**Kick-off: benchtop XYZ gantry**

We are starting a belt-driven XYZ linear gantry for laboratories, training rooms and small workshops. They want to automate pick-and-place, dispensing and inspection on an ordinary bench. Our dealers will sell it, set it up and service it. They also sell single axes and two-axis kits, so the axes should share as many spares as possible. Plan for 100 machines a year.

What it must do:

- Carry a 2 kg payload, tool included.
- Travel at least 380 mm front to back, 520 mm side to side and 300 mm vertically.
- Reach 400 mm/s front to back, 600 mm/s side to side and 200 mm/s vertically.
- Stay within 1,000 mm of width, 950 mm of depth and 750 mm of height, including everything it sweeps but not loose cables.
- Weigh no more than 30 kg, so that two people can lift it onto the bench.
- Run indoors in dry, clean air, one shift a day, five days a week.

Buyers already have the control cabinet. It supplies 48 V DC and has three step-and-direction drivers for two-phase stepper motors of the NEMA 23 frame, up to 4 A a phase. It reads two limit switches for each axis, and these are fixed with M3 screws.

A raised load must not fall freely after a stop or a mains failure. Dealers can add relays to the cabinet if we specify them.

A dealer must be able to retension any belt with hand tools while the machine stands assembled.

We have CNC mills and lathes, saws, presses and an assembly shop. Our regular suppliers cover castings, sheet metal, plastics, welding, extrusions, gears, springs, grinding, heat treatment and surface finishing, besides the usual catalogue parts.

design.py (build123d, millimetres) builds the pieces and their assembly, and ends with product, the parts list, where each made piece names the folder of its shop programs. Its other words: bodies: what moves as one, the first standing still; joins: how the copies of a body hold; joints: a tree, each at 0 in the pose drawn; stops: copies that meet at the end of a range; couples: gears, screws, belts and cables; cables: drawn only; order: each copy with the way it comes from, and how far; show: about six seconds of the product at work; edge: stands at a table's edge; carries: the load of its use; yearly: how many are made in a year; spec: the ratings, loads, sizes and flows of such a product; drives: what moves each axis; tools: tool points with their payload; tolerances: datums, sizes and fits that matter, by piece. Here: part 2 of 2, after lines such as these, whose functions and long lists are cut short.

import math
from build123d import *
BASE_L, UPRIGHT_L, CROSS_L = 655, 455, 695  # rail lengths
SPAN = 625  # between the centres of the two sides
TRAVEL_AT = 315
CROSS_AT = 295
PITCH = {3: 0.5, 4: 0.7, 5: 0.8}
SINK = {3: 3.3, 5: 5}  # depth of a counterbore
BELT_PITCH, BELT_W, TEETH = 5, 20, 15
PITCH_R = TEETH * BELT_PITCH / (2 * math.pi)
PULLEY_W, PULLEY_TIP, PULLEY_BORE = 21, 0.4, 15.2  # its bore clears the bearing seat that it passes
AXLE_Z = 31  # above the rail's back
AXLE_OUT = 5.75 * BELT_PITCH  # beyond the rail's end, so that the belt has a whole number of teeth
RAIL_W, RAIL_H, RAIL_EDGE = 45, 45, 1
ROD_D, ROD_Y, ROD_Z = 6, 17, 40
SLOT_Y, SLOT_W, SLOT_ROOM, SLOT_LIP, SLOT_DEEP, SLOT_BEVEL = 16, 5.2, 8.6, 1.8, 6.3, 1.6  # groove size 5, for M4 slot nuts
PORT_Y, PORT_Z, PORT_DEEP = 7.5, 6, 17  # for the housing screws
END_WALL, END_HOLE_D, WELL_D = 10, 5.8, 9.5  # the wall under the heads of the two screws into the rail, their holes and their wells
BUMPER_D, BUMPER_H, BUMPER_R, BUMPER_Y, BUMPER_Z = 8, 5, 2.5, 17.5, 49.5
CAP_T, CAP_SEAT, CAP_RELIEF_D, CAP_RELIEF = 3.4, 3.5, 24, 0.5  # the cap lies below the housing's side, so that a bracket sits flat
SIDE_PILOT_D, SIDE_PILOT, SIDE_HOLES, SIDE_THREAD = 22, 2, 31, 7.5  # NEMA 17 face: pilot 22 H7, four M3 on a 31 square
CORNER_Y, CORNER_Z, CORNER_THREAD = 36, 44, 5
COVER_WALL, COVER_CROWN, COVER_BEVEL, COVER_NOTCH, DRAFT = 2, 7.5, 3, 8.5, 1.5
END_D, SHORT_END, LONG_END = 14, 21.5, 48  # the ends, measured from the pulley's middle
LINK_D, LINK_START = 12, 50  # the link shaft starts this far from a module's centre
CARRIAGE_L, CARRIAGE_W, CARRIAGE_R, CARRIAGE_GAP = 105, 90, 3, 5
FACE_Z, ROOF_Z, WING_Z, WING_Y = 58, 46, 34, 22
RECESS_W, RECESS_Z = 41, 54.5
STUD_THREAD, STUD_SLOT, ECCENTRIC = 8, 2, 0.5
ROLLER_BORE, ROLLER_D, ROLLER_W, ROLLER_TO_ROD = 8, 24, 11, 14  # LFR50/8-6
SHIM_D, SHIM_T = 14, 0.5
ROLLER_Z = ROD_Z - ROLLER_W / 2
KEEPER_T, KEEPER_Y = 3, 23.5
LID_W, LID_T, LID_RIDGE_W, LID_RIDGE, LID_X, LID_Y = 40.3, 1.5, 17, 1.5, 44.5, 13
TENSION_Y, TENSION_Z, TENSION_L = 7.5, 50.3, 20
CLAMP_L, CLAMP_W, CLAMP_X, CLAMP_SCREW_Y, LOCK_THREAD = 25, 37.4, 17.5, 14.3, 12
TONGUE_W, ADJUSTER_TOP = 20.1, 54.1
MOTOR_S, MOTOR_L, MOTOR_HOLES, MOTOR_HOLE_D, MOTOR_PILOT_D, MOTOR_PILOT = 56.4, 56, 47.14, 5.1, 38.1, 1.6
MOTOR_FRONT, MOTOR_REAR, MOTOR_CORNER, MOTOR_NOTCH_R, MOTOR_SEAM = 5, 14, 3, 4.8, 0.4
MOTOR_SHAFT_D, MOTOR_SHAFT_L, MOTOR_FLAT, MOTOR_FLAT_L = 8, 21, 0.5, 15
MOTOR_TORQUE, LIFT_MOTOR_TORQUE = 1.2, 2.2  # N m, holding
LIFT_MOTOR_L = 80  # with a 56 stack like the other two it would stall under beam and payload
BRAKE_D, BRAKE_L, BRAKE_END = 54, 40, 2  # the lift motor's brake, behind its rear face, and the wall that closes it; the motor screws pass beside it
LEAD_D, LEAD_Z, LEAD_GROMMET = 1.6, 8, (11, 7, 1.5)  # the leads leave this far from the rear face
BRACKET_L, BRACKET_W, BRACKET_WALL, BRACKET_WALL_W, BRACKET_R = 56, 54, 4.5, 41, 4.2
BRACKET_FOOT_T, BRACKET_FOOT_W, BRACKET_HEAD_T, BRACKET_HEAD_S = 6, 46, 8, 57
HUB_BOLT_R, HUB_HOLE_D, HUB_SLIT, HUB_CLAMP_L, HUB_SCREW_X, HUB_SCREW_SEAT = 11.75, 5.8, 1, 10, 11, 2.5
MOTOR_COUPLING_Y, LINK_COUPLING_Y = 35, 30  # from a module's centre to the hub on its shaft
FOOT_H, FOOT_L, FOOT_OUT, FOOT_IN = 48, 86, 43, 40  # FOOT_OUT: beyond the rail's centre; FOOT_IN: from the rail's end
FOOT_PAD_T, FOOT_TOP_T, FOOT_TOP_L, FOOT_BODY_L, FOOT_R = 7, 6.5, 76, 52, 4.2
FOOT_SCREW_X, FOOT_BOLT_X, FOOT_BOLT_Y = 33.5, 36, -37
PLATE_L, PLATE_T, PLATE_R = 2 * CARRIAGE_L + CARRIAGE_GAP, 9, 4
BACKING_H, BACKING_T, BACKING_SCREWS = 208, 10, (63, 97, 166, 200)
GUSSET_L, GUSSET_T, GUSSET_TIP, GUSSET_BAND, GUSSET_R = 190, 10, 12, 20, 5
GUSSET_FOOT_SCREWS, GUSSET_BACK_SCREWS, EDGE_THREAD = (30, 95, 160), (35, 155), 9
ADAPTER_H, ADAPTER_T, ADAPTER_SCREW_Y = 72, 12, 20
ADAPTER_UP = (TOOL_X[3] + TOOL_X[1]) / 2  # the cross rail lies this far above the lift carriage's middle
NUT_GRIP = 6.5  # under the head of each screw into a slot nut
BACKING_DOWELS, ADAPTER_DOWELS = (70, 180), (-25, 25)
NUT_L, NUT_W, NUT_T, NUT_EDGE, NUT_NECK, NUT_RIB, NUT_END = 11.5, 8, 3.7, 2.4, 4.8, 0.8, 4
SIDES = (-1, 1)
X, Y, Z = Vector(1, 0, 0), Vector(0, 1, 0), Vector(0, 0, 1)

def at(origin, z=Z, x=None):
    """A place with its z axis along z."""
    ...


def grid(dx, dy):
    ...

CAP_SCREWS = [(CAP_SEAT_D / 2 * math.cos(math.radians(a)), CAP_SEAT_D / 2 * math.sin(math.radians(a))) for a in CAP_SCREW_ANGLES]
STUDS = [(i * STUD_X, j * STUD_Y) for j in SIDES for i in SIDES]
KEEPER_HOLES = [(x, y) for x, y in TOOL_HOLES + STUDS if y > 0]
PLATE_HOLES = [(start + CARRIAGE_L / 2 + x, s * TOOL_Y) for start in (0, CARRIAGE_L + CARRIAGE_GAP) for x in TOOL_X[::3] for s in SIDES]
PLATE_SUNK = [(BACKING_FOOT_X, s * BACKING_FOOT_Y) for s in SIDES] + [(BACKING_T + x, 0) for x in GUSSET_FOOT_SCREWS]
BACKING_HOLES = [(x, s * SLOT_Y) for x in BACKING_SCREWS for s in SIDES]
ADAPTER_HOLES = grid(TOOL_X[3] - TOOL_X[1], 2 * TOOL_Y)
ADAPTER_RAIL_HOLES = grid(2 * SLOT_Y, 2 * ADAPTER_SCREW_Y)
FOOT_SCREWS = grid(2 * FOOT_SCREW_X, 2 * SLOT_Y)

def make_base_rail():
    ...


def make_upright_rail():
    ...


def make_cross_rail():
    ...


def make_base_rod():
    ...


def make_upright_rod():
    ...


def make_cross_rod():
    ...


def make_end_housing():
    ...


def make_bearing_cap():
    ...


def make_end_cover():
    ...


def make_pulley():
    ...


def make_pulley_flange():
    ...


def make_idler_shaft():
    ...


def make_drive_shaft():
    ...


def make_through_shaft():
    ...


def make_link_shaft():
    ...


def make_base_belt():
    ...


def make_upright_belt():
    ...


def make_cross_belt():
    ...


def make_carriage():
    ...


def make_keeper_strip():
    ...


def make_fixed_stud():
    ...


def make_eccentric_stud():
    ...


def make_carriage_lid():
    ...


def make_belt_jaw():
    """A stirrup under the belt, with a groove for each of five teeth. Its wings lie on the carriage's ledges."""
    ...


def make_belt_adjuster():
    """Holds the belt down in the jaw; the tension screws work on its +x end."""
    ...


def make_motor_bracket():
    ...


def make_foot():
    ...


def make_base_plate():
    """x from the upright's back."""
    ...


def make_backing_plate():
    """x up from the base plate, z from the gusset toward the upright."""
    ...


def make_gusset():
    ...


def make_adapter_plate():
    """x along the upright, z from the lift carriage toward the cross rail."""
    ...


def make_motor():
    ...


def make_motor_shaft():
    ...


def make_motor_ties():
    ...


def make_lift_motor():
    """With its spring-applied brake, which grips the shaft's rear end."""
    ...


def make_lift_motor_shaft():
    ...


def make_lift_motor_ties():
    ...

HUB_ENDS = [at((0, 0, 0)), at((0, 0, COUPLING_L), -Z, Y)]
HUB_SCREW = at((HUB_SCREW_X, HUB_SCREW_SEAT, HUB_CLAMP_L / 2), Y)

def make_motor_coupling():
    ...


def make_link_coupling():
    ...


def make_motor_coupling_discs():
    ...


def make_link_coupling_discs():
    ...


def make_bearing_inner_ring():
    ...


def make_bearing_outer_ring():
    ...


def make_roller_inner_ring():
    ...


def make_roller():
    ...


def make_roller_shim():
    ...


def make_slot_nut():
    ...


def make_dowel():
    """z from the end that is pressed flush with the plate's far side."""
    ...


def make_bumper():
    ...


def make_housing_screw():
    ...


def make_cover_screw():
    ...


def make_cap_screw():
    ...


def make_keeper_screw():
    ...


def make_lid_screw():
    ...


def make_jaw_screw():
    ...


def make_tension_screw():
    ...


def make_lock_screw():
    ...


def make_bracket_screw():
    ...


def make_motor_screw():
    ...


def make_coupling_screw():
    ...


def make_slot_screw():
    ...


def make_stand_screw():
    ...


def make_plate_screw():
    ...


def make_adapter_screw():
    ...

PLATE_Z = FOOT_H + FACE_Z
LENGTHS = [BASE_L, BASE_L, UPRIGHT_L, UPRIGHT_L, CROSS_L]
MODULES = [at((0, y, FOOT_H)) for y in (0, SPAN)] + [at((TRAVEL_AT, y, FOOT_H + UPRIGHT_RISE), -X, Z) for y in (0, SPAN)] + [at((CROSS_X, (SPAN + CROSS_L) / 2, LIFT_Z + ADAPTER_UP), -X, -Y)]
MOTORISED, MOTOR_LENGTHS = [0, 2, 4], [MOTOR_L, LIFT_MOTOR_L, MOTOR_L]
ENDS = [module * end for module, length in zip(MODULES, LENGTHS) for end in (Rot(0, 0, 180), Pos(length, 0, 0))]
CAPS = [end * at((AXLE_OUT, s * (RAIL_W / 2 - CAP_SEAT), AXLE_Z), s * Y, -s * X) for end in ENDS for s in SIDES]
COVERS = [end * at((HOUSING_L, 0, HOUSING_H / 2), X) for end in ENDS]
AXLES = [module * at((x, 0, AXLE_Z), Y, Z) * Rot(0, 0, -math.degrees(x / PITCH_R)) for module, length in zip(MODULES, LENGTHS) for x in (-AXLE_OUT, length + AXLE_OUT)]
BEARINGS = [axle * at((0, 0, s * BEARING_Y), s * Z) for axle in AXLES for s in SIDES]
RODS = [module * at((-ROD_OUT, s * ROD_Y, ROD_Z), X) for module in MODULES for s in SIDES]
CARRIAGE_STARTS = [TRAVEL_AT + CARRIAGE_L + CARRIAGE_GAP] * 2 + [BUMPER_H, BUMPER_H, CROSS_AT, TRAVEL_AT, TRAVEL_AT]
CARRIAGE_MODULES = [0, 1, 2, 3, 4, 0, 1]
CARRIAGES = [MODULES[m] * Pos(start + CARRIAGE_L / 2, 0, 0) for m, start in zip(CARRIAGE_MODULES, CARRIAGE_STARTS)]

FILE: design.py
KEEPERS = [carriage * Rot(0, 0, turn) * Pos(0, 0, WING_Z - KEEPER_T) for carriage in CARRIAGES for turn in (0, 180)]
ROLLERS = [carriage * Pos(x + ECCENTRIC * (y > 0), y, ROLLER_Z) for carriage in CARRIAGES for x, y in STUDS]
CLAMPS = [carriage * Rot(0, 0, turn) * Pos(CLAMP_X, 0, 0) for carriage in CARRIAGES[:5] for turn in (0, 180)]

DRIVE_SIDES = [MODULES[m] * Pos(LENGTHS[m] + AXLE_OUT, 0, AXLE_Z) for m in range(5)]
BRACKETS = [DRIVE_SIDES[m] * at((0, -RAIL_W / 2, 0), -Y) for m in MOTORISED]
MOTORS = [DRIVE_SIDES[m] * at((0, -RAIL_W / 2 - BRACKET_L, 0), Y) * Rot(0, 0, turn) for m, turn in zip(MOTORISED, (90, -90, 180))]
MOTOR_COUPLINGS = [DRIVE_SIDES[m] * at((0, -MOTOR_COUPLING_Y, 0), -Y) for m in MOTORISED]
LINK_COUPLINGS = [DRIVE_SIDES[m] * at((0, s * LINK_COUPLING_Y, 0), s * Y) for m, s in enumerate((1, -1, 1, -1))]

FEET = [Pos(x, y, 0) * Rot(0, 0, turn) for y, turn in ((0, 0), (SPAN, 180)) for x in (FOOT_IN, BASE_L - FOOT_IN)]
PLATES = [Pos(TRAVEL_AT, y, PLATE_Z) for y in (0, SPAN)]
BACKINGS = [plate * at((BACKING_T, 0, PLATE_T), -X, Z) for plate in PLATES]
ADAPTERS = [carriage * Pos(ADAPTER_UP, 0, FACE_Z) for carriage in CARRIAGES[2:4]]

# Each slot screw: where it meets the rail's back, z out of the rail, x along it; and what its head clamps.
SLOT_SPOTS = ([(foot * at((x, y, FOOT_H), -Z, -math.copysign(1, x) * X), FOOT_TOP_T) for foot in FEET for x, y in FOOT_SCREWS]
              + [(plate * at((x, y, BACKING_T), -Z), NUT_GRIP) for plate in BACKINGS for x, y in BACKING_HOLES]
              + [(plate * at((x, y, ADAPTER_T), -Z, Y), NUT_GRIP) for plate in ADAPTERS for x, y in ADAPTER_RAIL_HOLES])
STAND_SCREWS = [place for plate, backing in zip(PLATES, BACKINGS)
                for place in [plate * at((x, y, 0), -Z) for x, y in PLATE_SUNK] + [backing * Pos(x, 0, BACKING_T) for x in GUSSET_BACK_SCREWS]]


def copies(piece, places):
    return [place * piece for place in places]


def spread(places, spots, z=0, up=Z):
    """At each place, a copy on each spot."""
    return [place * at((x, y, z), up) for place in places for x, y in spots]


if __name__ == "__main__":
    assembly = Compound(children=[
        *copies(make_base_rail(), MODULES[:2]),  # Base rail
        *copies(make_upright_rail(), MODULES[2:4]),  # Upright rail
        *copies(make_cross_rail(), MODULES[4:]),  # Cross rail
        *copies(make_base_rod(), RODS[:4]),  # Base rod
        *copies(make_upright_rod(), RODS[4:8]),  # Upright rod
        *copies(make_cross_rod(), RODS[8:]),  # Cross rod
        *copies(make_base_belt(), MODULES[:2]),  # Base belt
        *copies(make_upright_belt(), MODULES[2:4]),  # Upright belt
        *copies(make_cross_belt(), MODULES[4:]),  # Cross belt
        *copies(make_end_housing(), ENDS),  # End housing
        *copies(make_housing_screw(), [end * at((END_WALL, s * PORT_Y, PORT_Z), X) for end in ENDS for s in SIDES]),  # Housing screw
        *copies(make_bumper(), [end * at((0, s * BUMPER_Y, BUMPER_Z), -X) for end in ENDS for s in SIDES]),  # Bumper
        *copies(make_end_cover(), COVERS),  # End cover
        *copies(make_cover_screw(), spread(COVERS, grid(CORNER_Y, CORNER_Z), COVER_WALL)),  # Cover screw
        *copies(make_bearing_cap(), CAPS),  # Bearing cap
        *copies(make_cap_screw(), spread(CAPS, CAP_SCREWS, CAP_T)),  # Cap screw
        *copies(make_bearing_inner_ring(), BEARINGS),  # Bearing inner ring
        *copies(make_bearing_outer_ring(), BEARINGS),  # Bearing outer ring
        *copies(make_pulley(), AXLES),  # Pulley
        *copies(make_pulley_flange(), [axle * at((0, 0, s * PULLEY_W / 2), s * Z) for axle in AXLES for s in SIDES]),  # Pulley flange
        *copies(make_idler_shaft(), AXLES[::2]),  # Idler shaft
        *copies(make_through_shaft(), [AXLES[1], AXLES[5]]),  # Through shaft
        *copies(make_drive_shaft(), [AXLES[3], AXLES[7], AXLES[9]]),  # Drive shaft
        *copies(make_carriage(), CARRIAGES),  # Carriage
        *copies(make_fixed_stud(), spread(CARRIAGES, STUDS[:2], ROLLER_Z + ROLLER_W)),  # Fixed stud
        *copies(make_eccentric_stud(), spread(CARRIAGES, STUDS[2:], ROLLER_Z + ROLLER_W)),  # Eccentric stud
        *copies(make_roller(), ROLLERS),  # Roller
        *copies(make_roller_inner_ring(), ROLLERS),  # Roller inner ring
        *copies(make_roller_shim(), spread(ROLLERS, [(0, 0)], -SHIM_T)),  # Roller shim
        *copies(make_keeper_strip(), KEEPERS),  # Keeper strip
        *copies(make_keeper_screw(), spread(KEEPERS, KEEPER_HOLES, 0, -Z)),  # Keeper screw
        *copies(make_carriage_lid(), spread(CARRIAGES, [(0, 0)], RECESS_Z)),  # Carriage lid
        *copies(make_lid_screw(), spread(CARRIAGES, grid(2 * LID_X, 2 * LID_Y), RECESS_Z + LID_T)),  # Lid screw
        *copies(make_belt_jaw(), CLAMPS),  # Belt jaw
        *copies(make_belt_adjuster(), CLAMPS),  # Belt adjuster
        *copies(make_jaw_screw(), spread(CLAMPS, [(0, s * CLAMP_SCREW_Y) for s in SIDES], ADJUSTER_TOP)),  # Jaw screw
        *copies(make_tension_screw(), spread(CLAMPS, [(CLAMP_L / 2 + TENSION_L, s * TENSION_Y) for s in SIDES], TENSION_Z, X)),  # Tension screw
        *copies(make_lock_screw(), spread(CLAMPS, [(CARRIAGE_L / 2 - CLAMP_X - SINK[3], 0)], TENSION_Z, X)),  # Lock screw
        *copies(make_motor_bracket(), BRACKETS),  # Motor bracket
        *copies(make_bracket_screw(), spread(BRACKETS, grid(SIDE_HOLES, SIDE_HOLES), BRACKET_FOOT_T)),  # Bracket screw
        *copies(make_motor(), MOTORS[::2]),  # Motor
        *copies(make_motor_shaft(), MOTORS[::2]),  # Motor shaft
        *copies(make_motor_ties(), MOTORS[::2]),  # Motor ties
        *copies(make_lift_motor(), MOTORS[1:2]),  # Lift motor
        *copies(make_lift_motor_shaft(), MOTORS[1:2]),  # Lift motor shaft
        *copies(make_lift_motor_ties(), MOTORS[1:2]),  # Lift motor ties
        *copies(make_motor_screw(), spread(MOTORS, grid(MOTOR_HOLES, MOTOR_HOLES), -MOTOR_FRONT, -Z)),  # Motor screw
        *copies(make_motor_coupling(), MOTOR_COUPLINGS),  # Motor coupling
        *copies(make_motor_coupling_discs(), MOTOR_COUPLINGS),  # Motor coupling discs
        *copies(make_link_coupling(), LINK_COUPLINGS),  # Link coupling
        *copies(make_link_coupling_discs(), LINK_COUPLINGS),  # Link coupling discs
        *copies(make_coupling_screw(), [place * end * HUB_SCREW for place in MOTOR_COUPLINGS + LINK_COUPLINGS for end in HUB_ENDS]),  # Coupling screw
        *copies(make_link_shaft(), [DRIVE_SIDES[m] * at((0, LINK_START, 0), Y) for m in (0, 2)]),  # Link shaft
        *copies(make_foot(), FEET),  # Foot
        *copies(make_base_plate(), PLATES),  # Base plate
        *copies(make_plate_screw(), spread(PLATES, PLATE_HOLES, PLATE_T - SINK[5])),  # Plate screw
        *copies(make_backing_plate(), BACKINGS),  # Backing plate
        *copies(make_gusset(), [plate * at((BACKING_T, GUSSET_T / 2, PLATE_T), -Y) for plate in PLATES]),  # Gusset
        *copies(make_stand_screw(), STAND_SCREWS),  # Stand screw
        *copies(make_adapter_plate(), ADAPTERS),  # Adapter plate
        *copies(make_adapter_screw(), spread(ADAPTERS, ADAPTER_HOLES, ADAPTER_T - SINK[5])),  # Adapter screw
        *copies(make_dowel(), spread(BACKINGS, [(x, 0) for x in BACKING_DOWELS]) + spread(ADAPTERS, [(0, y) for y in ADAPTER_DOWELS])),  # Dowel
        *copies(make_slot_nut(), [spot * Pos(0, 0, -SLOT_LIP) for spot, grip in SLOT_SPOTS]),  # Slot nut
        *copies(make_slot_screw(), [spot * Pos(0, 0, grip) for spot, grip in SLOT_SPOTS]),  # Slot screw
    ])


# Names of copies
def of(piece, units, each=1):
    """The copies of a piece in those units (modules, ends, carriages; from 0), where each unit has so many."""
    return [f"{piece}-{unit * each + k + 1}" for unit in ([units] if isinstance(units, int) else units) for k in range(each)]


def span(piece, first, count):
    return of(piece, range(first, first + count))


KINDS = [("Base", 0), ("Base", 1), ("Upright", 0), ("Upright", 1), ("Cross", 0)]
RAILS = [f"{kind} rail-{n + 1}" for kind, n in KINDS]
BELTS = [f"{kind} belt-{n + 1}" for kind, n in KINDS]
ROD_PAIRS = [of(f"{kind} rod", n, 2) for kind, n in KINDS]
STEPPERS = [[f"{kind}{part}-{n}" for part in ("", " ties", " shaft")] for kind, n in (("Motor", 1), ("Lift motor", 1), ("Motor", 2))]
DOWELLED = of("Backing plate", 0, 2) + of("Adapter plate", 0, 2)
SHAFTS = [name for m, drive in enumerate(["Through shaft-1", "Drive shaft-1", "Through shaft-2", "Drive shaft-2", "Drive shaft-3"]) for name in (f"Idler shaft-{m + 1}", drive)]


def unit(piece, n):
    """A coupling with its discs and its two clamp screws."""
    return of(piece, n) + of(f"{piece} discs", n) + of("Coupling screw", n + 3 * (piece == "Link coupling"), 2)


def turning(e):
    """What turns with the pulley of end e."""
    return [SHAFTS[e], *of("Pulley", e), *of("Pulley flange", e, 2), *of("Bearing inner ring", e, 2)]


def frame(m):
    """What stays on the rail of module m."""
    ends = (2 * m, 2 * m + 1)
    parts = (("End housing", 1), ("Housing screw", 2), ("Bumper", 2), ("End cover", 1), ("Cover screw", 4), ("Bearing cap", 2), ("Cap screw", 6), ("Bearing outer ring", 2))
    k = m // 2
    drive = of("Motor bracket", k) + of("Bracket screw", k, 4) + STEPPERS[k][:2] + of("Motor screw", k, 4) if m in MOTORISED else []
    return [RAILS[m], BELTS[m], *ROD_PAIRS[m], *of("Slot nut", m, 8), *of("Slot screw", m, 8),
            *[name for piece, each in parts for name in of(piece, ends, each)], *drive]


def riding(c):
    """Carriage c with all that is fast in it."""
    parts = (("Carriage", 1), ("Fixed stud", 2), ("Eccentric stud", 2), ("Roller inner ring", 4), ("Roller shim", 4), ("Keeper strip", 2), ("Keeper screw", 12), ("Carriage lid", 1), ("Lid screw", 4))
    clamps = (("Belt jaw", 2), ("Belt adjuster", 2), ("Jaw screw", 4), ("Tension screw", 4), ("Lock screw", 2)) if c < 5 else ()
    return [name for piece, each in parts + clamps for name in of(piece, c, each)]


# Order of assembly. Keeper, jaw, tension, lock, coupling and motor screws go in with medium thread locker.
def way(place, direction):
    return [round(v, 6) for v in (place * Pos(direction)).position - place.position]


def put(names, place, direction, travel):
    return {"put": names, "from": way(place, direction), "travel": travel}


def coupling_steps(piece, n):
    """A coupling with its screws set in loosely."""
    hubs, discs, *screws = unit(piece, n)
    place = (MOTOR_COUPLINGS if piece == "Motor coupling" else LINK_COUPLINGS)[n]
    return {"group": hubs.lower(), "steps": [{"put": [hubs, discs]}, *[put([name], place * end * HUB_SCREW, Z, 25) for name, end in zip(screws, HUB_ENDS)]]}


def end_steps(e):
    """Pulley, flanges and bearings go on the shaft; that goes into the housing, and the caps shut it in."""
    axle, steps, closing = AXLES[e], [], []
    for k, s in enumerate(SIDES):
        n, cap = 2 * e + k, CAPS[2 * e + k]
        steps += [put(of("Pulley flange", n), axle, s * Z, 45), put(of("Bearing inner ring", n) + of("Bearing outer ring", n), axle, s * Z, 45)]
        closing += [put(of("Bearing cap", n), cap, Z, 35), put(of("Cap screw", n, 3), cap, Z, 15)]
    return [{"group": f"axle {e + 1}", "steps": [{"put": [SHAFTS[e]]}, put(of("Pulley", e), axle, Z, 65), *steps]},
            {"group": f"end {e + 1}", "steps": [{"put": of("End housing", e)}, put([f"@axle {e + 1}"], axle, -Z, 75), *closing, put(of("Bumper", e, 2), ENDS[e], -X, 10)]}]


def clamp_steps(k):
    """Shuts a jaw over the belt's end, tensions it and locks it."""
    return [put(of("Belt adjuster", k), CLAMPS[k], Z, 20), put(of("Jaw screw", k, 2), CLAMPS[k], Z, 15), put(of("Tension screw", k, 2) + of("Lock screw", k), CLAMPS[k], X, 30)]


def carriage_steps(c):
    place = CARRIAGES[c]
    clamping = [put(of("Belt jaw", c, 2), place, Z, 25), *clamp_steps(2 * c + 1)] if c < 5 else []
    return {"group": f"carriage {c + 1}", "steps": [
        {"put": of("Carriage", c)},
        put(of("Fixed stud", c, 2) + of("Eccentric stud", c, 2), place, Z, 30),
        put(of("Roller", c, 4) + of("Roller inner ring", c, 4), place, -Z, 15),
        put(of("Roller shim", c, 4), place, -Z, 10),
        put(of("Keeper strip", c, 2), place, -Z, 10),
        put(of("Keeper screw", c, 12), place, -Z, 15),
        *clamping]}


def dowel_steps(n):
    """A plate with its two dowels, pressed in from the far side until they are flush with it."""
    return {"group": DOWELLED[n].lower(), "steps": [{"put": [DOWELLED[n]]}, put(of("Dowel", n, 2), (BACKINGS + ADAPTERS)[n], -Z, 20)]}


def module_steps(m):
    """The rods are laid into the rail's open seats and the lips are rolled down on them; the rest follows."""
    place, length, ends = MODULES[m], LENGTHS[m], (2 * m, 2 * m + 1)
    carriages = [c for c, module in enumerate(CARRIAGE_MODULES) if module == m]
    steps = [{"put": [RAILS[m]]}, *[put([name], place, s * Y, 10) for name, s in zip(ROD_PAIRS[m], SIDES)], put(of("Slot nut", m, 8), place, -X, length),
             *[put([f"@carriage {c + 1}"], place, -X, CARRIAGE_STARTS[c] + CARRIAGE_L + 10) for c in carriages]]
    for e in ends:
        steps += [put([f"@end {e + 1}"], ENDS[e], X, 20), put(of("Housing screw", e, 2), ENDS[e], X, 60)]
    steps += [{"put": [BELTS[m]], "in_place": "threaded"}, *clamp_steps(2 * m), put(of("Carriage lid", carriages), place, Z, 10), put(of("Lid screw", carriages, 4), place, Z, 12)]
    for e in ends:
        steps += [put(of("End cover", e), ENDS[e], X, 10), put(of("Cover screw", e, 4), ENDS[e], X, 15)]
    if m < 2:
        steps += [put(of("Foot", m, 2), place, -Z, 20), put(of("Slot screw", m, 8), place, -Z, 14)]
    if m == 4:
        steps += [*[put([f"@{name.lower()}"], place, -Z, 20) for name in DOWELLED[2:]], put(of("Slot screw", m, 8), place, -Z, 20)]
    return [*[carriage_steps(c) for c in carriages], *end_steps(ends[0]), *end_steps(ends[1]), {"group": f"module {m + 1}", "steps": steps}]


def link_steps(k):
    """Link shaft k goes on the near side with its couplings loose, and is held level until the far side has slid into it."""
    return [put([f"@link coupling-{2 * k + 1}"], Pos(), Y, 30), put(of("Link shaft", k), Pos(), Y, 25), put([f"@link coupling-{2 * k + 2}"], Pos(), Y, 25)]


def tower_steps(k):
    """An upright is dowelled and screwed to its stand, before the two go on the base carriages."""
    return {"group": f"tower {k + 1}", "steps": [
        {"put": [f"@backing plate-{k + 1}"]}, put(of("Gusset", k), Pos(), X, 20), put(span("Stand screw", 7 * k + 5, 2), Pos(), -X, 20),
        put(of("Base plate", k), Pos(), -Z, 20), put(span("Stand screw", 7 * k, 5), Pos(), -Z, 20),
        put([f"@module {k + 3}"], Pos(), -X, 40), put(of("Slot screw", k + 2, 8), Pos(), X, 20)]}


def side_steps(k):
    """A tower is set down on its base module's carriages and screwed to them."""
    return {"group": f"side {k + 1}", "steps": [{"put": [f"@module {k + 1}"]}, put([f"@tower {k + 1}"], Pos(), Z, 30), put(of("Plate screw", k, 8), Pos(), Z, 20)]}


def motor_steps(k):
    """Cap and spigot centre the bracket within 0.04, and the motor's pilot has 0.05 of play each way in it. Both hubs of the coupling
    are clamped before the motor's screws are tightened, so the motor settles on the pulley shaft's axis and the disc pack carries no offset."""
    place = BRACKETS[k]
    return [put(of("Motor bracket", k), place, Z, 35), put(of("Bracket screw", k, 4), place, Z, 16), coupling_steps("Motor coupling", k), put([f"@motor coupling-{k + 1}"], place, Z, 50),
            put(STEPPERS[k], place, Z, 30), put(of("Motor screw", k, 4), place, Z, MOTOR_LENGTHS[k] + 10)]


# The beam sets the span and both sides are pushed against their bumpers, before the link couplings are clamped and the feet bolted down.
ORDER = [*[dowel_steps(n) for n in range(4)], *[step for m in range(5) for step in module_steps(m)], *[coupling_steps("Link coupling", n) for n in range(4)], tower_steps(0), tower_steps(1),
         side_steps(0), side_steps(1), {"put": ["@side 1"]}, *link_steps(0), *link_steps(1), put(["@side 2"], Pos(), Y, 30),
         put(["@module 5"], Pos(), -X, 40), put(of("Adapter screw", (0, 1), 4), Pos(), -X, 70),
         *[step for k in range(3) for step in motor_steps(k)]]

# Axes: name, the body that carries it, the body that it moves, its modules, what the carriages take of a rail, where they stand, mm/s, the motor's holding torque
AXES = [("travel", "base", "portal", (0, 1), PLATE_L, TRAVEL_AT, 400, MOTOR_TORQUE),
        ("lift", "portal", "beam", (2, 3), CARRIAGE_L, BUMPER_H, 200, LIFT_MOTOR_TORQUE),
        ("cross", "beam", "tool carriage", (4,), CARRIAGE_L, CROSS_AT, 600, MOTOR_TORQUE)]
BODIES = {
    "base": frame(0) + frame(1) + of("Foot", 0, 4),
    "portal": [name for c in (0, 1, 5, 6) for name in riding(c)] + frame(2) + frame(3) + of("Base plate", 0, 2) + of("Plate screw", 0, 16) + of("Backing plate", 0, 2) + of("Gusset", 0, 2) + of("Stand screw", 0, 14) + of("Dowel", 0, 4),
    "beam": riding(2) + riding(3) + frame(4) + of("Adapter plate", 0, 2) + of("Adapter screw", 0, 8) + of("Dowel", 1, 4),
    "tool carriage": riding(4)}
JOINTS, COUPLES, STOPS, DRIVES = [], [], [], []
JOINS = [[name, SHAFTS[e], "press"] for e in range(10) for name in of("Pulley", e) + of("Bearing inner ring", e, 2)]
JOINS += [[name, f"End housing-{e + 1}", "press"] for e in range(10) for name in of("Bumper", e, 2)]
JOINS += [[name, plate, "press"] for n, plate in enumerate(DOWELLED) for name in of("Dowel", n, 2)]
JOINS += [[rod_name, RAILS[m], "crimp"] for m in range(5) for rod_name in ROD_PAIRS[m]]
for k, (name, on, moves, modules, taken, start, speed, torque) in enumerate(AXES):
    first, drive, holding = modules[0], f"{name} drive", 1000 * torque / PITCH_R
    stator, _, rotor = STEPPERS[k]
    along, about, ends = way(MODULES[first], X), way(MODULES[first], Y), [BUMPER_H - start, LENGTHS[first] - BUMPER_H - taken - start]
    BODIES[drive] = [rotor] + unit("Motor coupling", k) + [copy for m in modules for copy in turning(2 * m + 1)]
    JOINS += [[f"Motor coupling-{k + 1}", shaft_name, "clamp"] for shaft_name in (rotor, SHAFTS[2 * first + 1])]
    if len(modules) > 1:
        BODIES[drive] += of("Link shaft", k) + [copy for m in modules for copy in unit("Link coupling", m)]
        JOINS += [[f"Link coupling-{m + 1}", shaft_name, "clamp"] for m in modules for shaft_name in (f"Link shaft-{k + 1}", SHAFTS[2 * m + 1])]
    JOINTS += [{"name": name, "type": "slide", "on": on, "moves": moves, "at": (CARRIAGES[first] * Pos(0, 0, ROD_Z)).position, "axis": along, "range": ends},
               {"name": drive, "type": "hinge", "on": on, "moves": drive, "at": AXLES[2 * first + 1].position, "axis": about}]
    # The hardest knock is the portal's at full speed, 1.4 J: its four bumpers give 2 mm and put 1 kN on each housing, half of what the screws bear.
    STOPS += [{"joint": name, "at": end, "between": [f"Carriage-{c + 1}", of("Bumper", 2 * first + e, 2)[0]]} for e, (end, c) in enumerate(zip(ends, (5 if k == 0 else first, first)))]
    # Peak is the motor's holding torque, rated half of it. Of the lift's rated 92 N, beam and payload take 74, drag 10, and speeding up at 0.7 m/s2 takes 6.
    DRIVES.append({"joint": name, "by": [stator, rotor], "rated": round(holding / 2), "peak": int(holding), "speed": speed, "brake": name == "lift"})
    for m in modules:
        idler, pulley = f"{name} idler {m - first + 1}", f"Pulley-{2 * m + 2}"
        BODIES[idler] = turning(2 * m)
        JOINTS.append({"name": idler, "type": "hinge", "on": on, "moves": idler, "at": AXLES[2 * m].position, "axis": about})
        COUPLES += [{"follows": drive, "drive": name, "ratio": 360 / (TEETH * BELT_PITCH), "between": [pulley, jaw], "belt": BELTS[m]} for jaw in of("Belt jaw", m, 2)]
        COUPLES.append({"follows": idler, "drive": drive, "ratio": 1, "between": [f"Pulley-{2 * m + 1}", pulley], "belt": BELTS[m]})
for n, place in enumerate(ROLLERS):
    m, side, roller = CARRIAGE_MODULES[n // 4], n % 4 // 2, f"roller {n + 1}"
    name, _, moves = AXES[m // 2][:3]
    BODIES[roller] = of("Roller", n)
    JOINTS.append({"name": roller, "type": "hinge", "on": moves, "moves": roller, "at": place.position, "axis": way(place, Z)})
    COUPLES.append({"follows": roller, "drive": name, "between": [*of("Roller", n), ROD_PAIRS[m][side]], "friction": True})

# Electrics. The buyer's cabinet is left out; it holds:
#   the mains, with its fuse and earth; no more than 48 V reaches the machine;
#   48 V, 7.3 A from a 350 W supply, through a contactor and a 5 A fuse to each of three microstepping drivers;
#   24 V, 1 A for the step-and-direction controller, its six switch inputs, a timed safety relay, the contactor and a timed brake relay.
# Drivers 1 and 3 give 2.8 A a phase to the travel and cross motors, and driver 2 gives the lift motor 4 A, also at rest; each through
# that motor's eight flying leads of 0.5 mm2 (four half windings, paired at the driver).
# The stop button trips the safety relay: the controller ramps all axes to rest within 0.3 s, at 0.4 s the brake relay drops, and at 0.5 s the contactor cuts all three drivers.
# The brake relay feeds the lift brake's coil (24 V, 0.5 A) from the 48 V, through a 1 A fuse and 47 ohm, 25 W; a varistor across the coil lets the brake close fast.
# The relay is held up through the contactor, a mains monitor and driver 2's ready contact, so a mains failure, a blown fuse or a trip drops it at once.
# The brake's springs then hold 2 N m against the load's 0.88.
# The machine itself has no encoder, switch or fan. The buyer adds the cables from the leads to the cabinet, with clips or chains on slot nuts
# rolled into the rails' backs, and two normally closed switches an axis, one of which homes it. These hang on M3 nuts in the side slots, under the keeper strips.
LEAD_COLOURS = ["red", "yellow", "blue", "black", "white", "orange", "brown", "green"]
LEAD_TWIST, LEAD_SPREAD = 0.4, 1.1  # radians and mm from one point to the next: the bundle opens toward its end
LEAD_PATHS = [
    [(8, 0, -2), (22, 0, -16), (36, 8, -34), (50, 10, -26), (42, 0, -14), (28, -10, -26), (36, -8, -46), (50, 0, -68), (64, 0, -88), (93, 0, -106), (104, 0, -134), (103, 0, -160)],
    [(-2, 0, -8), (-12, 0, -20), (-34, 8, -36), (-32, 10, -52), (-14, 0, -42), (-26, -10, -26), (-38, -8, -48), (-54, 0, -74), (-44, 0, -96), (-22, 0, -116), (-34, 0, -134), (-66, 0, -134)],
    [(7, 0, -3), (9, 0, -18), (-6, 0, -38), (-12, 8, -62), (2, 10, -66), (2, -2, -52), (-16, -10, -62), (-18, -4, -88), (-6, 2, -96), (10, 8, -86), (26, 8, -86), (40, 4, -96)]]
BRAKE_LEAD_PATH = [(0, 0, -12), (-6, 0, -34), (-14, 0, -60), (-10, 0, -86)]


def leads(k):
    place, body = MOTORS[k], AXES[k][1]
    out, cables = way(place, -Y), []
    for n, colour in enumerate(LEAD_COLOURS):
        root = (place * Pos((n % 4 - 1.5) * 1.3 * LEAD_D, -MOTOR_S / 2 - LEAD_GROMMET[2], LEAD_Z - MOTOR_LENGTHS[k] + (n // 4 - 0.5) * 1.3 * LEAD_D)).position
        turns = [n * math.pi / 4 + LEAD_TWIST * i for i in range(len(LEAD_PATHS[k]))]
        points = [root + Vector(p) + Vector(math.cos(a), math.sin(a), math.cos(2 * a) / 2) * LEAD_SPREAD * i for i, (p, a) in enumerate(zip(LEAD_PATHS[k], turns))]
        cables.append({"d": LEAD_D, "finish": f"{colour} plastic", "through": [[body, root, out], *[[body, p] for p in points]]})
    if k == 1:  # the brake's two leads
        for s in SIDES:
            root = (place * Pos(0, -BRAKE_D / 2, s * 0.65 * LEAD_D - LIFT_MOTOR_L - BRAKE_L / 2)).position
            cables.append({"d": LEAD_D, "finish": "black plastic", "through": [[body, root, out], *[[body, root + Vector(p)] for p in BRAKE_LEAD_PATH]]})
    return cables


def made(name, material, finish, **more):
    return {name: {"folder": name.lower().replace(" ", "_"), "material": material, "finish": finish, **more}}


def bought(names, what, finish="stainless steel", **more):
    return {name: {"bought": what, "finish": finish, **more} for name in ([names] if isinstance(names, str) else names)}

PLATE_ALLOY, PROFILE_ALLOY, BLACK = "aluminium 6061-T6", "aluminium 6063-T6", "#222326 anodised aluminium"
MOTOR = "NEMA stepper motor 23, 56 x 56, D shaft 8, 1.2 N m, 2.8 A, eight leads"
LIFT_MOTOR = "NEMA stepper motor 23, 56 x 80, D shaft 8, 2.2 N m, 4 A, eight leads, with spring-applied brake 54 x 40, 2 N m, 24 V"
ROLLER = "track roller bearing LFR50/8-6-2RS, 8 x 24 x 11, grooved for a 6 mm rod"
HUB_THREADS = [{"male": False, "d": 4, "pitch": PITCH[4], "from": (end * HUB_SCREW * Pos(0, 0, -HUB_SCREW_SEAT - HUB_SLIT / 2)).position, "to": (end * HUB_SCREW * Pos(0, 0, -12)).position} for end in HUB_ENDS]
PIECES = {}
for kind, length in (("Base", BASE_L), ("Upright", UPRIGHT_L), ("Cross", CROSS_L)):
    cut = 2 * (length + 2 * AXLE_OUT) + TEETH * BELT_PITCH - (2 * CLAMP_X - CLAMP_L)  # the loop, less the gap between its clamps
    PIECES |= made(f"{kind} rail", PROFILE_ALLOY, "#b5a898 anodised aluminium", set=True) | made(f"{kind} rod", "hardened shaft steel", "chrome")
    PIECES |= bought(f"{kind} belt", f"timing belt HTD 5M, 20 wide, steel cords, cut {cut:.0f} long", "black rubber", material="TPU", grams=round(0.08 * cut), flexible=True)
for name in ("End housing", "Carriage", "Carriage lid", "Foot"):
    PIECES |= made(name, PROFILE_ALLOY, BLACK)
for name in ("Bearing cap", "Motor bracket", "Base plate", "Backing plate", "Gusset", "Adapter plate"):
    PIECES |= made(name, PLATE_ALLOY, BLACK)
for name in ("Pulley", "Pulley flange", "Belt jaw", "Belt adjuster"):
    PIECES |= made(name, PLATE_ALLOY, "aluminium")
for name in ("Idler shaft", "Drive shaft", "Through shaft", "Fixed stud", "Eccentric stud"):
    PIECES |= made(name, "stainless steel 303", "stainless steel")
PIECES |= made("End cover", "ABS", "black plastic") | made("Keeper strip", "aluminium 5052-H32", BLACK) | made("Link shaft", "hardened shaft steel", "chrome")
for name, bore in (("Motor coupling", MOTOR_SHAFT_D), ("Link coupling", LINK_D)):
    what = f"disc coupling 32 x 34 with clamping hubs, bores {END_D} and {bore}, 4 N m"
    PIECES |= bought(name, what, "#2f7d55 anodised aluminium", material="aluminium", grams=50, threads=HUB_THREADS) | bought(f"{name} discs", what, material="stainless steel", grams=5)
for name, what, body_grams, shaft_grams in (("Motor", MOTOR, 670, 30), ("Lift motor", LIFT_MOTOR, 1455, 55)):
    PIECES |= bought(name, what, "black paint", material="laminated steel", grams=body_grams) | bought(f"{name} ties", what, "zinc steel", material="mild steel", grams=0.7)
    PIECES |= bought(f"{name} shaft", what, "ground steel", material="stainless steel 303", grams=shaft_grams)
PIECES |= bought("Bumper", "push-in bumper 8 x 5 for a 4 mm hole, polyurethane 85 Shore A", "#35aee8 rubber", material="TPU", grams=0.35)
PIECES |= bought("Dowel", "hardened dowel pin 4 m6 x 16, steel, ISO 8734", "ground steel", material="hardened steel, 60 HRC", grams=1.6)
PIECES |= bought("Roller", ROLLER, "steel", material="bearing steel", grams=19) | bought("Roller inner ring", ROLLER, "steel", material="bearing steel", grams=6)
PIECES |= bought(["Bearing inner ring", "Bearing outer ring"], "BEARING 6902", "steel")
PIECES |= bought("Roller shim", "shim ring 8 x 14 x 0.5, steel, DIN 988", "steel", material="steel strip, cold rolled", grams=0.4)
PIECES |= bought("Slot nut", "T-slot nut for profile, slot 5, M4, drop-in with ball, steel", "zinc steel", material="mild steel", grams=2.4,
                 threads=[{"male": False, "d": 4, "pitch": PITCH[4], "from": [0, 0, NUT_RIB], "to": [0, 0, -NUT_T]}])
for name, size in {"Cover screw": "ISO4762 M3x6", "Cap screw": "ISO10642 M4x10", "Keeper screw": "ISO10642 M4x10", "Lid screw": "ISO7380 M3x6",
                   "Jaw screw": "ISO10642 M3x6", "Tension screw": "ISO4026 M4x20", "Lock screw": "ISO4762 M3x25", "Bracket screw": "ISO4762 M3x12", "Motor screw": "ISO4762 M4x12",
                   "Coupling screw": "ISO4762 M4x10", "Slot screw": "ISO4762 M4x12", "Stand screw": "ISO10642 M4x16", "Plate screw": "ISO4762 M5x12", "Adapter screw": "ISO4762 M5x16"}.items():
    PIECES |= bought(name, size)
PIECES |= bought("Housing screw", "ISO4762 M5x25", "zinc steel")  # class 8.8: they take what the bumpers pass on to the housing

PAYLOAD_KG = 2
TOOL_POINT = (CARRIAGES[4] * Pos(0, 0, FACE_Z)).position

product = {
    "name": "XYZ belt-driven linear gantry",
    "yearly": 100,
    "pieces": PIECES,
    "bodies": BODIES,
    "joins": JOINS,
    "joints": JOINTS,
    "stops": STOPS,
    "couples": COUPLES,
    "drives": DRIVES,
    "tools": [{"on": "Carriage-5", "at": TOOL_POINT, "payload_kg": PAYLOAD_KG}],
    "carries": [{"on": ["Carriage-5"], "newtons": 9.81 * PAYLOAD_KG}],
    "cables": [cable for k in range(3) for cable in leads(k)],
    "order": ORDER,
    "tolerances": {"Foot": {"general": "ISO 2768-mK", "datums": [[FOOT_SCREW_X, 0, 0], [0, RAIL_W / 2, FOOT_H / 2]], "features": [{"at": [0, 0, FOOT_H], "place": 0.02}]}},
    "edge": [1, 0, BASE_L + 2 * AXLE_OUT + 12],
    "show": [{"move": {"lift": 120, "travel": -260, "cross": -260}, "seconds": 1.1}, {"move": {"lift": 10}, "seconds": 1},
             {"move": {"lift": 190}, "seconds": 1.4}, {"move": {"travel": 110, "cross": 260}, "seconds": 1.4},
             {"move": {"lift": 0, "travel": 0, "cross": 0}, "seconds": 1.5}],
    "spec": {"grams": 24400, "volts": 48, "mates": [["Motor bracket-1", "NEMA 23"]]},
}
